**Background**

Machine shops finish drilled or rough-bored holes to size with an adjustable fine boring head on a milling spindle. The head holds a single-point boring bar in a slide, and moving the slide sets the diameter. We need the bar for holes from 30 mm, mainly in steel. It is sold as a mid-priced workshop tool: cost matters, but accuracy comes first.

**Goals**

- Cut 30 mm diameter with the slide at zero. Slide travel then covers holes up to about 40 mm.
- Finish holes up to 100 mm deep.
- Bore up to a step in the hole, with only the cutting edge touching the work.
- Apart from the cutting tip, keep the bar at least 0.5 mm from the wall of a 30 mm hole. The operator stops the spindle and backs the edge off the wall before withdrawing.
- Deflect no more than 0.06 mm at the tip under the largest cutting force.
- Let the operator renew a worn edge with the bar still on the machine. The tip should return within 0.05 mm on radius.

**Constraints**

- Volume: 3,000 a year.
- Mass: at most 0.4 kg, to limit unbalance on the slide.
- Forces at the tip: 150 N tangential, 60 N along the axis and 40 N radial.
- The spindle turns anticlockwise, seen from the spindle toward the work.
- The slide has a 16 H7 bore for a shank 32 mm long, and a flat face round the bore.
- Set screws press square to the slide's travel, on the side toward which the edge moves. They bear 10 to 25 mm behind the face and are set for 14.8 mm across the shank there.
- Coolant comes from outside nozzles. Expect hot steel chips, and damp storage between jobs.

**Design reasoning**

## What the cut asks of the bar

A 100 mm hole needs some room between the work and the slide, so I set the tip 115 mm ahead of the shoulder. That leaves 15 mm at full depth.

The tangential force governs. At the slide face it gives about 150 N × 115 mm = 17 N m of bending. Torque about the bar's own axis is 150 N × 15 mm = 2.3 N m.

Tangential bending hardly changes the hole: 0.05 mm of it alters the radius by 0.05² / (2 × 15), under 0.0001 mm. It still matters for chatter. The 40 N radial force acts directly on size.

## Stiffness against chip room

The shank is fixed at 16 mm, but the bar ahead of it is free. I compare three shapes by neck bending alone, FL³/3EI, with 150 N at 115 mm and E = 210 GPa.

| Shape ahead of the shoulder | Bending | Steel over the 98 mm neck | Gap round it in a 30 mm hole |
|---|---|---|---|
| 16 mm throughout | 0.11 mm | 155 g | 7 mm |
| 28 mm throughout | 0.012 mm | 474 g | 1 mm |
| 21 mm neck, 28 mm head | 0.038 mm | 266 g | 4.5 mm |

The 16 mm bar misses the deflection limit. The 28 mm bar breaks the mass limit and leaves chips only 1 mm round it. By these sums the 21 mm neck keeps within both limits.

The head must be larger than the neck. The clamping screw sits 9.9 mm off the axis, and a 21 mm head would leave only 1.1 mm of steel under the seat there. At 28 mm there is 7.5 mm. The flare between the two is 12 mm long.

## An edge that can be renewed on the spindle

A brazed carbide tip is compact, but it must go to a grinder when worn and comes back at a different radius. A screwed insert can be turned to a fresh corner in place.

Among inserts, an 80° rhombic one has a stronger corner but only two usable corners on a face. A triangle has three, and its 60° corner is enough for finishing forces. I choose TPGT 110204: 6.35 mm inscribed circle, 2.38 mm thick, 11° flanks, 0.4 mm nose. It is ground, which the 0.05 mm return needs.

The front edge stands at 92° to the axis, so the tip leads. Over a 0.5 mm depth of cut the step is out of square by 0.5 × tan 2°, or 0.02 mm.

## Drawing the insert home

The insert lies on a flat seat against two walls that lean 11° like its flanks. The seat takes the cutting force; the walls take feed and radial force and stop the insert turning.

The tapped hole is 0.15 mm nearer the pocket's corner than the insert's hole. As the screw's 60° cone goes down, it pushes the insert back against both walls. The screw must lean and flex slightly in its thread to allow this.

Contact is limited to faces that can be ground:

- The walls bear from 0.3 to 1.7 mm below the top face. Above that, a chamfer opens to about 0.1 mm from the spare cutting edges. Below it, the wall goes straight down and clears the insert's lower edge by 0.13 mm.
- A slot 2.8 mm wide takes the idle corner. Its floor is 0.2 mm below the seat, so the grinding pin runs out into air.

The M2.5 × 6 screw ends 3.6 mm below the seat. Full thread goes to 4.2 mm, and about 3 mm of it is engaged. At 1.2 N m the preload is roughly 1.2 / (0.2 × 0.0025) = 2.4 kN, far above the cutting forces.

## Keeping steel off the work

The tip stands 1 mm outside the head and 0.4 mm ahead of the nearest steel. The front face slants back 5° across the head and is relieved 8° downward. More relief costs screw support: at 14° the core hole would break out of the front face. At 8° the wall is 0.9 mm beside the end of the full thread and 0.6 mm where the core hole leaves the head.

A 20° facet cuts away the side opposite the tip. In a 30 mm hole it raises the room for backing off from 1.0 to about 1.5 mm.

Chips leave over a level top face and a 45° scoop, which runs out on the neck 22 mm behind the tip. On the side away from the tip, a small step separates the scoop from the top face.

## Holding it true in the slide

The shank is 16 h6, and a ground shoulder from 16 to 20 mm diameter sets the reach. The flat is 15.5 mm long and 1.2 mm deep, which gives 14.8 mm across. It is parallel to the top face, so the set screws carry the torque and line the tip up with the slide's travel. Its 45° rear ramp catches a screw if the bar creeps out.

A grinding relief at the shoulder, 2 mm long and 15 mm in diameter, lets the wheel finish both faces. Bending stress there is 150 × 116 / (π × 15³ / 32) = 53 MPa before any notch effect. That is low for hardened steel.

## Materials and making at 3,000 a year

| Piece | Material | Process | What it asks of the shape |
|---|---|---|---|
| Body | Alloy steel 42CrMo4, 42 to 48 HRC | Turned from bar, milled, tumbled, hardened, ground, oiled | Diameters that rise toward the chuck; faces open to a cutter; room for wheels to run out |
| Insert | Tungsten carbide | Bought, TPGT 110204 | Pocket to its standard sizes |
| Screw | Alloy steel 42CrMo4, class 12.9, blackened | Bought, M2.5 × 6, 60° head, T8 recess | Full thread beyond its end |

Hardening does not make the bar stiffer. It protects the seat, thread and shank from dents.

The body is turned in one chucking, with a centre hole in the shank's end for the tailstock. One milling set-up cuts the flat, scoop, top face and pocket, and the hole is drilled and tapped in it. A second cuts the facet and front. The thread is open at both ends, so chips and quench scale can be cleared.

After hardening, the neck is ground centreless. The shank and shoulder are then ground with the bar held on the neck, and the pocket with the bar held on the shank and flat. Each ground face is located from the one before. About 0.15 mm a side is left for this.

## Order of assembly

1. Wash the body and clear the pocket and thread.
2. Gauge the shank and thread.
3. Lay the insert in from above, against both walls.
4. Tighten the screw with a 1.2 N m key.
5. Check tip radius, height and reach on a presetter, then oil and pack.

## Check against the brief

| Target | Verdict |
|---|---|
| 30 mm at slide zero | Met: tip 15 mm from the axis; 5 mm of slide travel gives 40 mm |
| 100 mm deep holes | Met for reach: 115 mm. Chatter to be tested |
| Only the edge touches a step | Met: nearest steel 0.4 mm behind the tip |
| 0.5 mm clearance in a 30 mm hole | Met: 1.0 mm at the head, 4.5 mm at the neck |
| Tip deflection up to 0.06 mm | To be tested. The neck gives 0.038 mm; the relief and shank bring the estimate to 0.05 mm if the slide grips firmly from its mouth. Held only there and 25 mm back, the shank would add about 0.02 mm, a miss. The hold must be worked out for the real slide, and the bar stiffened if need be, before release |
| Edge renewed on the machine, tip back within 0.05 mm | Renewal met with one key; return to be tested |
| Mass up to 0.4 kg | Met: neck 266 g, shank 49 g and head about 30 g make about 0.35 kg |
| Slide bore, face and set screws | Met: 16 h6 × 32 mm, with 14.8 mm across the flat from 9.75 to 25.25 mm behind the shoulder |
| Anticlockwise spindle | Met: left-hand bar |
| Hot chips, outside coolant, damp storage | Not shown. Chip clearing is to be tested. Coolant washes off the packing oil and the bare body can rust, so a lasting finish or oiling after each job must be settled |
| Mid-range cost at 3,000 a year | Not costed |

Weak spots, of which I accept all but the first:

- The overhang is 115 / 21 = 5.5 neck diameters, which is long for steel. It is the same at every depth of hole, so until it is tested I would advise light finishing cuts only. That leaves the point open: if the bar chatters at the brief's forces, the neck must be thickened, with about 0.05 kg to spare.
- The heaviest cut's radial force takes about 0.027 mm off the diameter. A trial cut corrects it.
- The wall in front of the thread is thin, so the screw needs a fixed-torque key.
- A bar with a dented pocket is scrapped.

design.py (build123d, millimetres) builds the pieces and their assembly, and ends with product, the parts list, where each made piece names the folder of its shop programs. Its other words: bodies: what moves as one, the first standing still; joints: a tree, each at 0 in the pose drawn; after: joints that move first; holds_by: the pair that keeps a setting, or hand, or load; order: each copy with the way it comes from, and how far; show: about six seconds of the product at work; stands: false if it is held, hung or bolted down; mounted: what a wall, door or bench holds; comes_out: pulls right out; part_of: the larger machine; yearly: how many are made in a year; spec: the ratings, loads, sizes and flows of such a product; turn: leaves its place by turning.

FILE: design.py
"""Fine boring bar for bores from 30 mm, left-hand, with a screw-on triangular insert."""

from math import radians, tan

from build123d import *


# Body: x along the axis from the shoulder, the rake face at z = 0, the tip toward -y
REACH, BORE_D = 115, 30  # shoulder to tip, and the smallest bore
SHANK_D, SHANK_L, SHANK_CHAMFER = 16, 32, 1  # for the 16 H7 bore in a fine boring head's slide
SHANK_TOLERANCE = 0.011  # h6
FLAT_X, FLAT_L, FLAT_DEPTH = -17.5, 15.5, 1.2  # for the head's set screws, with 45 degree ramps
CENTRE_D, CENTRE_ANGLE, PILOT_D, PILOT_DEPTH = 3.35, 60, 1.6, 3.4  # centre hole DIN 332 A 1.6
UNDERCUT_L, UNDERCUT_DEPTH, UNDERCUT_R, UNDERCUT_LEAD = 2, 0.5, 0.5, 30  # grinding relief at the shoulder
NECK_D, NECK_L, NECK_CHAMFER = 21, 98, 0.5
HEAD_D, FLARE_L = 28, 12
SCOOP_X, SCOOP_Y, SCOOP_R = 103.5, -5, 20  # foot of the 45 degree chip scoop
STEP_Y = -3.5  # the top face's rear edge has the same radius, and cuts a step into the scoop
FACET_X, FACET_ANGLE = 95, 20  # clears the head opposite the tip
FRONT_SLANT, FRONT_RELIEF = 5, 8  # the front face falls back from the tip, to keep a wall round the thread
WALL_TOP, WALL_H = 0.3, 1.7  # the pocket's walls bear between these depths, clear of the insert's spare edges and its lower edge
LIP_ANGLE = 30  # chamfer above the walls
RELIEF_W, RELIEF_BACK = 2.8, 6.2  # slot for the insert's idle corner
RELIEF_FRONT, RELIEF_SINK = 3.5, 0.2  # its floor lies below the seat, so that the insert rests on ground steel only
MOUTH_D = 3  # countersink of the M2.5 hole
THREAD_DEPTH, TAP_LEAD = 4.2, 1.35  # full thread to 0.6 past the tight screw's end, then three pitches of run-out; the core hole goes right through
SCREW_OFFSET = 0.15  # toward the walls, so that the screw's cone draws the insert home

# Insert ISO 1832 TPGT 110204, which also gives the pocket its sizes
INSERT_IC, INSERT_T, INSERT_NOSE, INSERT_FLANK = 6.35, 2.38, 0.4, 11
INSERT_HOLE, INSERT_SINK, INSERT_BOSS = 2.8, 3.75, 4.5
GROOVE_LAND, GROOVE_DEPTH, GROOVE_RAKE = 0.05, 0.12, 15
ENTERING_ANGLE = 92

# Insert screw M2.5 x 6 with an ISO 10664 size 8 recess
SCREW_D, SCREW_PITCH, SCREW_L = 2.5, 0.45, 6
SCREW_HEAD_D, SCREW_RIM, SCREW_CONE = 3.5, 0.25, 60
LOBES_OUT, LOBES_IN, LOBE_R, RECESS_DEPTH = 2.4, 1.75, 0.42, 0.7

SCREW_HEAD_L = SCREW_RIM + (SCREW_HEAD_D - SCREW_D) / 2 / tan(radians(SCREW_CONE / 2))
LEAD = ENTERING_ANGLE - 90
LEAN = tan(radians(INSERT_FLANK))
NOSE = Vector(REACH - INSERT_NOSE, INSERT_NOSE - BORE_D / 2)  # centre of the cutting corner's radius
SEAT = Pos(NOSE - Vector(INSERT_IC - 2 * INSERT_NOSE, 0).rotate(Axis.Z, LEAD - 60)) * Rot(Z=LEAD)
SCREW_AT = SEAT * Pos(-SCREW_OFFSET, 0)
# The screw stands where its cone first bears; when tight it leans in its thread by the offset and sinks 0.26 further, flush with the insert
SCREW_SEAT = SCREW_AT * Pos(Z=SCREW_RIM - ((INSERT_SINK - SCREW_HEAD_D) / 2 - SCREW_OFFSET) / tan(radians(SCREW_CONE / 2)))
FRONT = Plane(Pos(REACH, NOSE.Y) * Rot(Z=FRONT_SLANT) * Rot(Y=90 + FRONT_RELIEF))
FACET = Plane(Pos(FACET_X, HEAD_D / 2) * Rot(Z=-FACET_ANGLE) * Rot(X=-90))
STANDING, HANGING = (Align.CENTER, Align.CENTER, Align.MIN), (Align.CENTER, Align.CENTER, Align.MAX)


def make_body():
    shank, neck, head = SHANK_D / 2, NECK_D / 2, HEAD_D / 2
    root = shank - UNDERCUT_DEPTH
    with BuildPart() as body:
        # Shank, neck and flared head
        with BuildSketch() as profile:
            Polygon(
                (-SHANK_L, 0), (REACH + 1, 0), (REACH + 1, head),
                (NECK_L + FLARE_L, head), (NECK_L, neck), (NECK_CHAMFER, neck), (0, neck - NECK_CHAMFER), (0, root),
                (UNDERCUT_DEPTH / tan(radians(UNDERCUT_LEAD)) - UNDERCUT_L, root), (-UNDERCUT_L, shank),
                (SHANK_CHAMFER - SHANK_L, shank), (-SHANK_L, shank - SHANK_CHAMFER), align=None)
            fillet(profile.vertices().sort_by_distance((0, root))[0], UNDERCUT_R)
        revolve(axis=Axis.X)
        # Centre hole
        with Locations(Plane.ZY.offset(SHANK_L)):
            CounterSinkHole(PILOT_D / 2, CENTRE_D / 2, PILOT_DEPTH, CENTRE_ANGLE)
        # Clamping flat
        with BuildSketch(Plane.XZ):
            with Locations((FLAT_X, shank)):
                Trapezoid(FLAT_L + 2 * FLAT_DEPTH, FLAT_DEPTH, 45, rotation=180, align=(Align.CENTER, Align.MIN))
        extrude(amount=shank, both=True, mode=Mode.SUBTRACT)
        # Chip scoop and top face
        with Locations((SCOOP_X + SCOOP_R, SCOOP_Y)):
            Cone(SCOOP_R, SCOOP_R + head, head, align=STANDING, mode=Mode.SUBTRACT)
        with Locations((SCOOP_X + SCOOP_R, STEP_Y)):
            Cylinder(SCOOP_R, head, align=STANDING, mode=Mode.SUBTRACT)
        # Front face and facet
        split(bisect_by=FRONT, keep=Keep.BOTTOM)
        split(bisect_by=FACET, keep=Keep.BOTTOM)
        # Pocket for TPGT 1102: the insert's triangle, open to the front, with two leaning walls
        lip = (0, WALL_TOP, WALL_TOP * (LEAN - tan(radians(LIP_ANGLE))), LIP_ANGLE)
        wall = (WALL_TOP, WALL_H, WALL_TOP * LEAN, INSERT_FLANK)
        foot = (WALL_H, INSERT_T, WALL_H * LEAN, 0)
        for top, bottom, inset, taper in (lip, wall, foot):
            with BuildSketch(Plane(SEAT).offset(-top)):
                with Locations((INSERT_IC, 0)):
                    RegularPolygon(2 * (INSERT_IC - inset), 3, rotation=180)
            extrude(amount=top - bottom, taper=taper, mode=Mode.SUBTRACT)
        with BuildSketch(Plane(SEAT).offset(-INSERT_T - RELIEF_SINK)):
            SlotCenterPoint((-(RELIEF_FRONT + RELIEF_BACK) / 2, 0), (-RELIEF_BACK, 0), RELIEF_W)
        extrude(amount=head, mode=Mode.SUBTRACT)
        # Tapped hole, open below for chips and scale
        with Locations(SCREW_AT * Pos(Z=-INSERT_T)):
            CounterSinkHole(SCREW_D / 2, MOUTH_D / 2, THREAD_DEPTH + TAP_LEAD, SCREW_CONE)
            Hole((SCREW_D - SCREW_PITCH) / 2, head)
    return body.part


def make_insert():
    with BuildPart() as insert:
        # The flanks, then the chip groove that gives all three edges a positive rake
        flanks = ((0, 0), (INSERT_T, INSERT_T * LEAN))
        groove = ((0, GROOVE_LAND), (GROOVE_DEPTH, GROOVE_LAND + GROOVE_DEPTH / tan(radians(GROOVE_RAKE))))
        for sections, mode in ((flanks, Mode.ADD), (groove, Mode.SUBTRACT)):
            for depth, inset in sections:
                with BuildSketch(Plane.XY.offset(-depth)) as outline:
                    RegularPolygon(INSERT_IC - 2 * inset, 3, rotation=180)
                    fillet(outline.vertices(), INSERT_NOSE)
            loft(mode=mode)
        # Boss and countersunk hole
        Cylinder(INSERT_BOSS / 2, INSERT_T, align=HANGING)
        CounterSinkHole(INSERT_HOLE / 2, INSERT_SINK / 2, INSERT_T, SCREW_CONE)
    return insert.part


def make_insert_screw():
    with BuildPart() as screw:
        with BuildSketch(Plane.XZ):
            Polygon((0, 0), (0, -SCREW_L), (SCREW_D / 2, -SCREW_L), (SCREW_D / 2, -SCREW_HEAD_L),
                    (SCREW_HEAD_D / 2, -SCREW_RIM), (SCREW_HEAD_D / 2, 0), align=None)
        revolve(axis=Axis.Z)
        chamfer(screw.edges().sort_by(Axis.Z)[0], SCREW_PITCH / 2)
        with BuildSketch():
            Circle(LOBES_OUT / 2)
            with PolarLocations(LOBES_IN / 2 + LOBE_R, 6, start_angle=30):
                Circle(LOBE_R, mode=Mode.SUBTRACT)
        extrude(amount=-RECESS_DEPTH, mode=Mode.SUBTRACT)
    return screw.part


BAR = Pos(Z=HEAD_D / 2)
SCREW_OUT, INSERT_LIFT = 16 * 360, 6  # to index the insert

if __name__ == "__main__":
    assembly = Compound(children=[
        BAR * make_body(),  # Body-1
        BAR * SEAT * make_insert(),  # Insert-1
        BAR * SCREW_SEAT * make_insert_screw(),  # Insert screw-1
    ])

product = {
    "name": "Fine boring bar",
    "yearly": 3000,
    "part_of": "fine boring head",
    "stands": False,
    "mounted": ["Body-1"],
    "pieces": {
        "Body": {"folder": "body", "material": "alloy steel 42CrMo4", "finish": "polished steel"},
        "Insert": {"bought": "carbide insert TPGT 110204", "material": "tungsten carbide", "finish": "polished steel", "grams": 1.2},
        "Insert screw": {"bought": "insert screw M2.5x6, 60 degree head, hexalobular T8, class 12.9", "material": "alloy steel 42CrMo4", "finish": "blackened steel",
                         "threads": [{"male": True, "d": SCREW_D, "pitch": SCREW_PITCH, "from": [0, 0, -SCREW_HEAD_L], "to": [0, 0, -SCREW_L]}]},
    },
    "bodies": {"bar": ["Body-1"], "insert": ["Insert-1"], "screw": ["Insert screw-1"]},
    "joints": [
        {"name": "clamp", "type": "screw", "on": "bar", "moves": "screw", "at": (BAR * SCREW_AT).position, "axis": [0, 0, 1], "pitch": SCREW_PITCH, "range": [0, SCREW_OUT], "comes_out": True},
        {"name": "index", "type": "turn-slide", "on": "bar", "moves": "insert", "at": (BAR * SEAT).position, "axis": [0, 0, 1], "range": {"slide": [0, INSERT_LIFT], "turn": [0, 360]}, "after": {"clamp": SCREW_OUT, "index.slide": INSERT_LIFT}, "comes_out": True, "holds_by": ["Insert screw-1", "Insert-1"]},
    ],
    "show": [{"move": {"clamp": SCREW_OUT}, "seconds": 1.5}, {"move": {"index.slide": INSERT_LIFT}, "seconds": 1},
             {"move": {"index.turn": 120}, "seconds": 1}, {"move": {"index.slide": 0}, "seconds": 1}, {"move": {"clamp": 0}, "seconds": 1.5}],
    "spec": {
        "size": [SHANK_L + REACH, None, None], "grams": 350,
        # A plain h6 shank, held by the boring head's own set screws on the flat; it is too short for a Weldon holder
        "mates": [["Body-1", "fine boring head bore 16 H7", BAR.position, [1, 0, 0]], ["Body-1", "TPGT 11"]],
        "loads": [{"on": "Insert-1", "newtons": 165, "way": [-60, 40, -150], "at": BAR.position + NOSE}],  # feed, radial and cutting force
    },
    "order": [{"put": ["Body-1"]}, {"put": ["Insert-1"], "from": [0, 0, 1], "travel": 15}, {"put": ["Insert screw-1"], "from": [0, 0, 1], "travel": 15}],
}
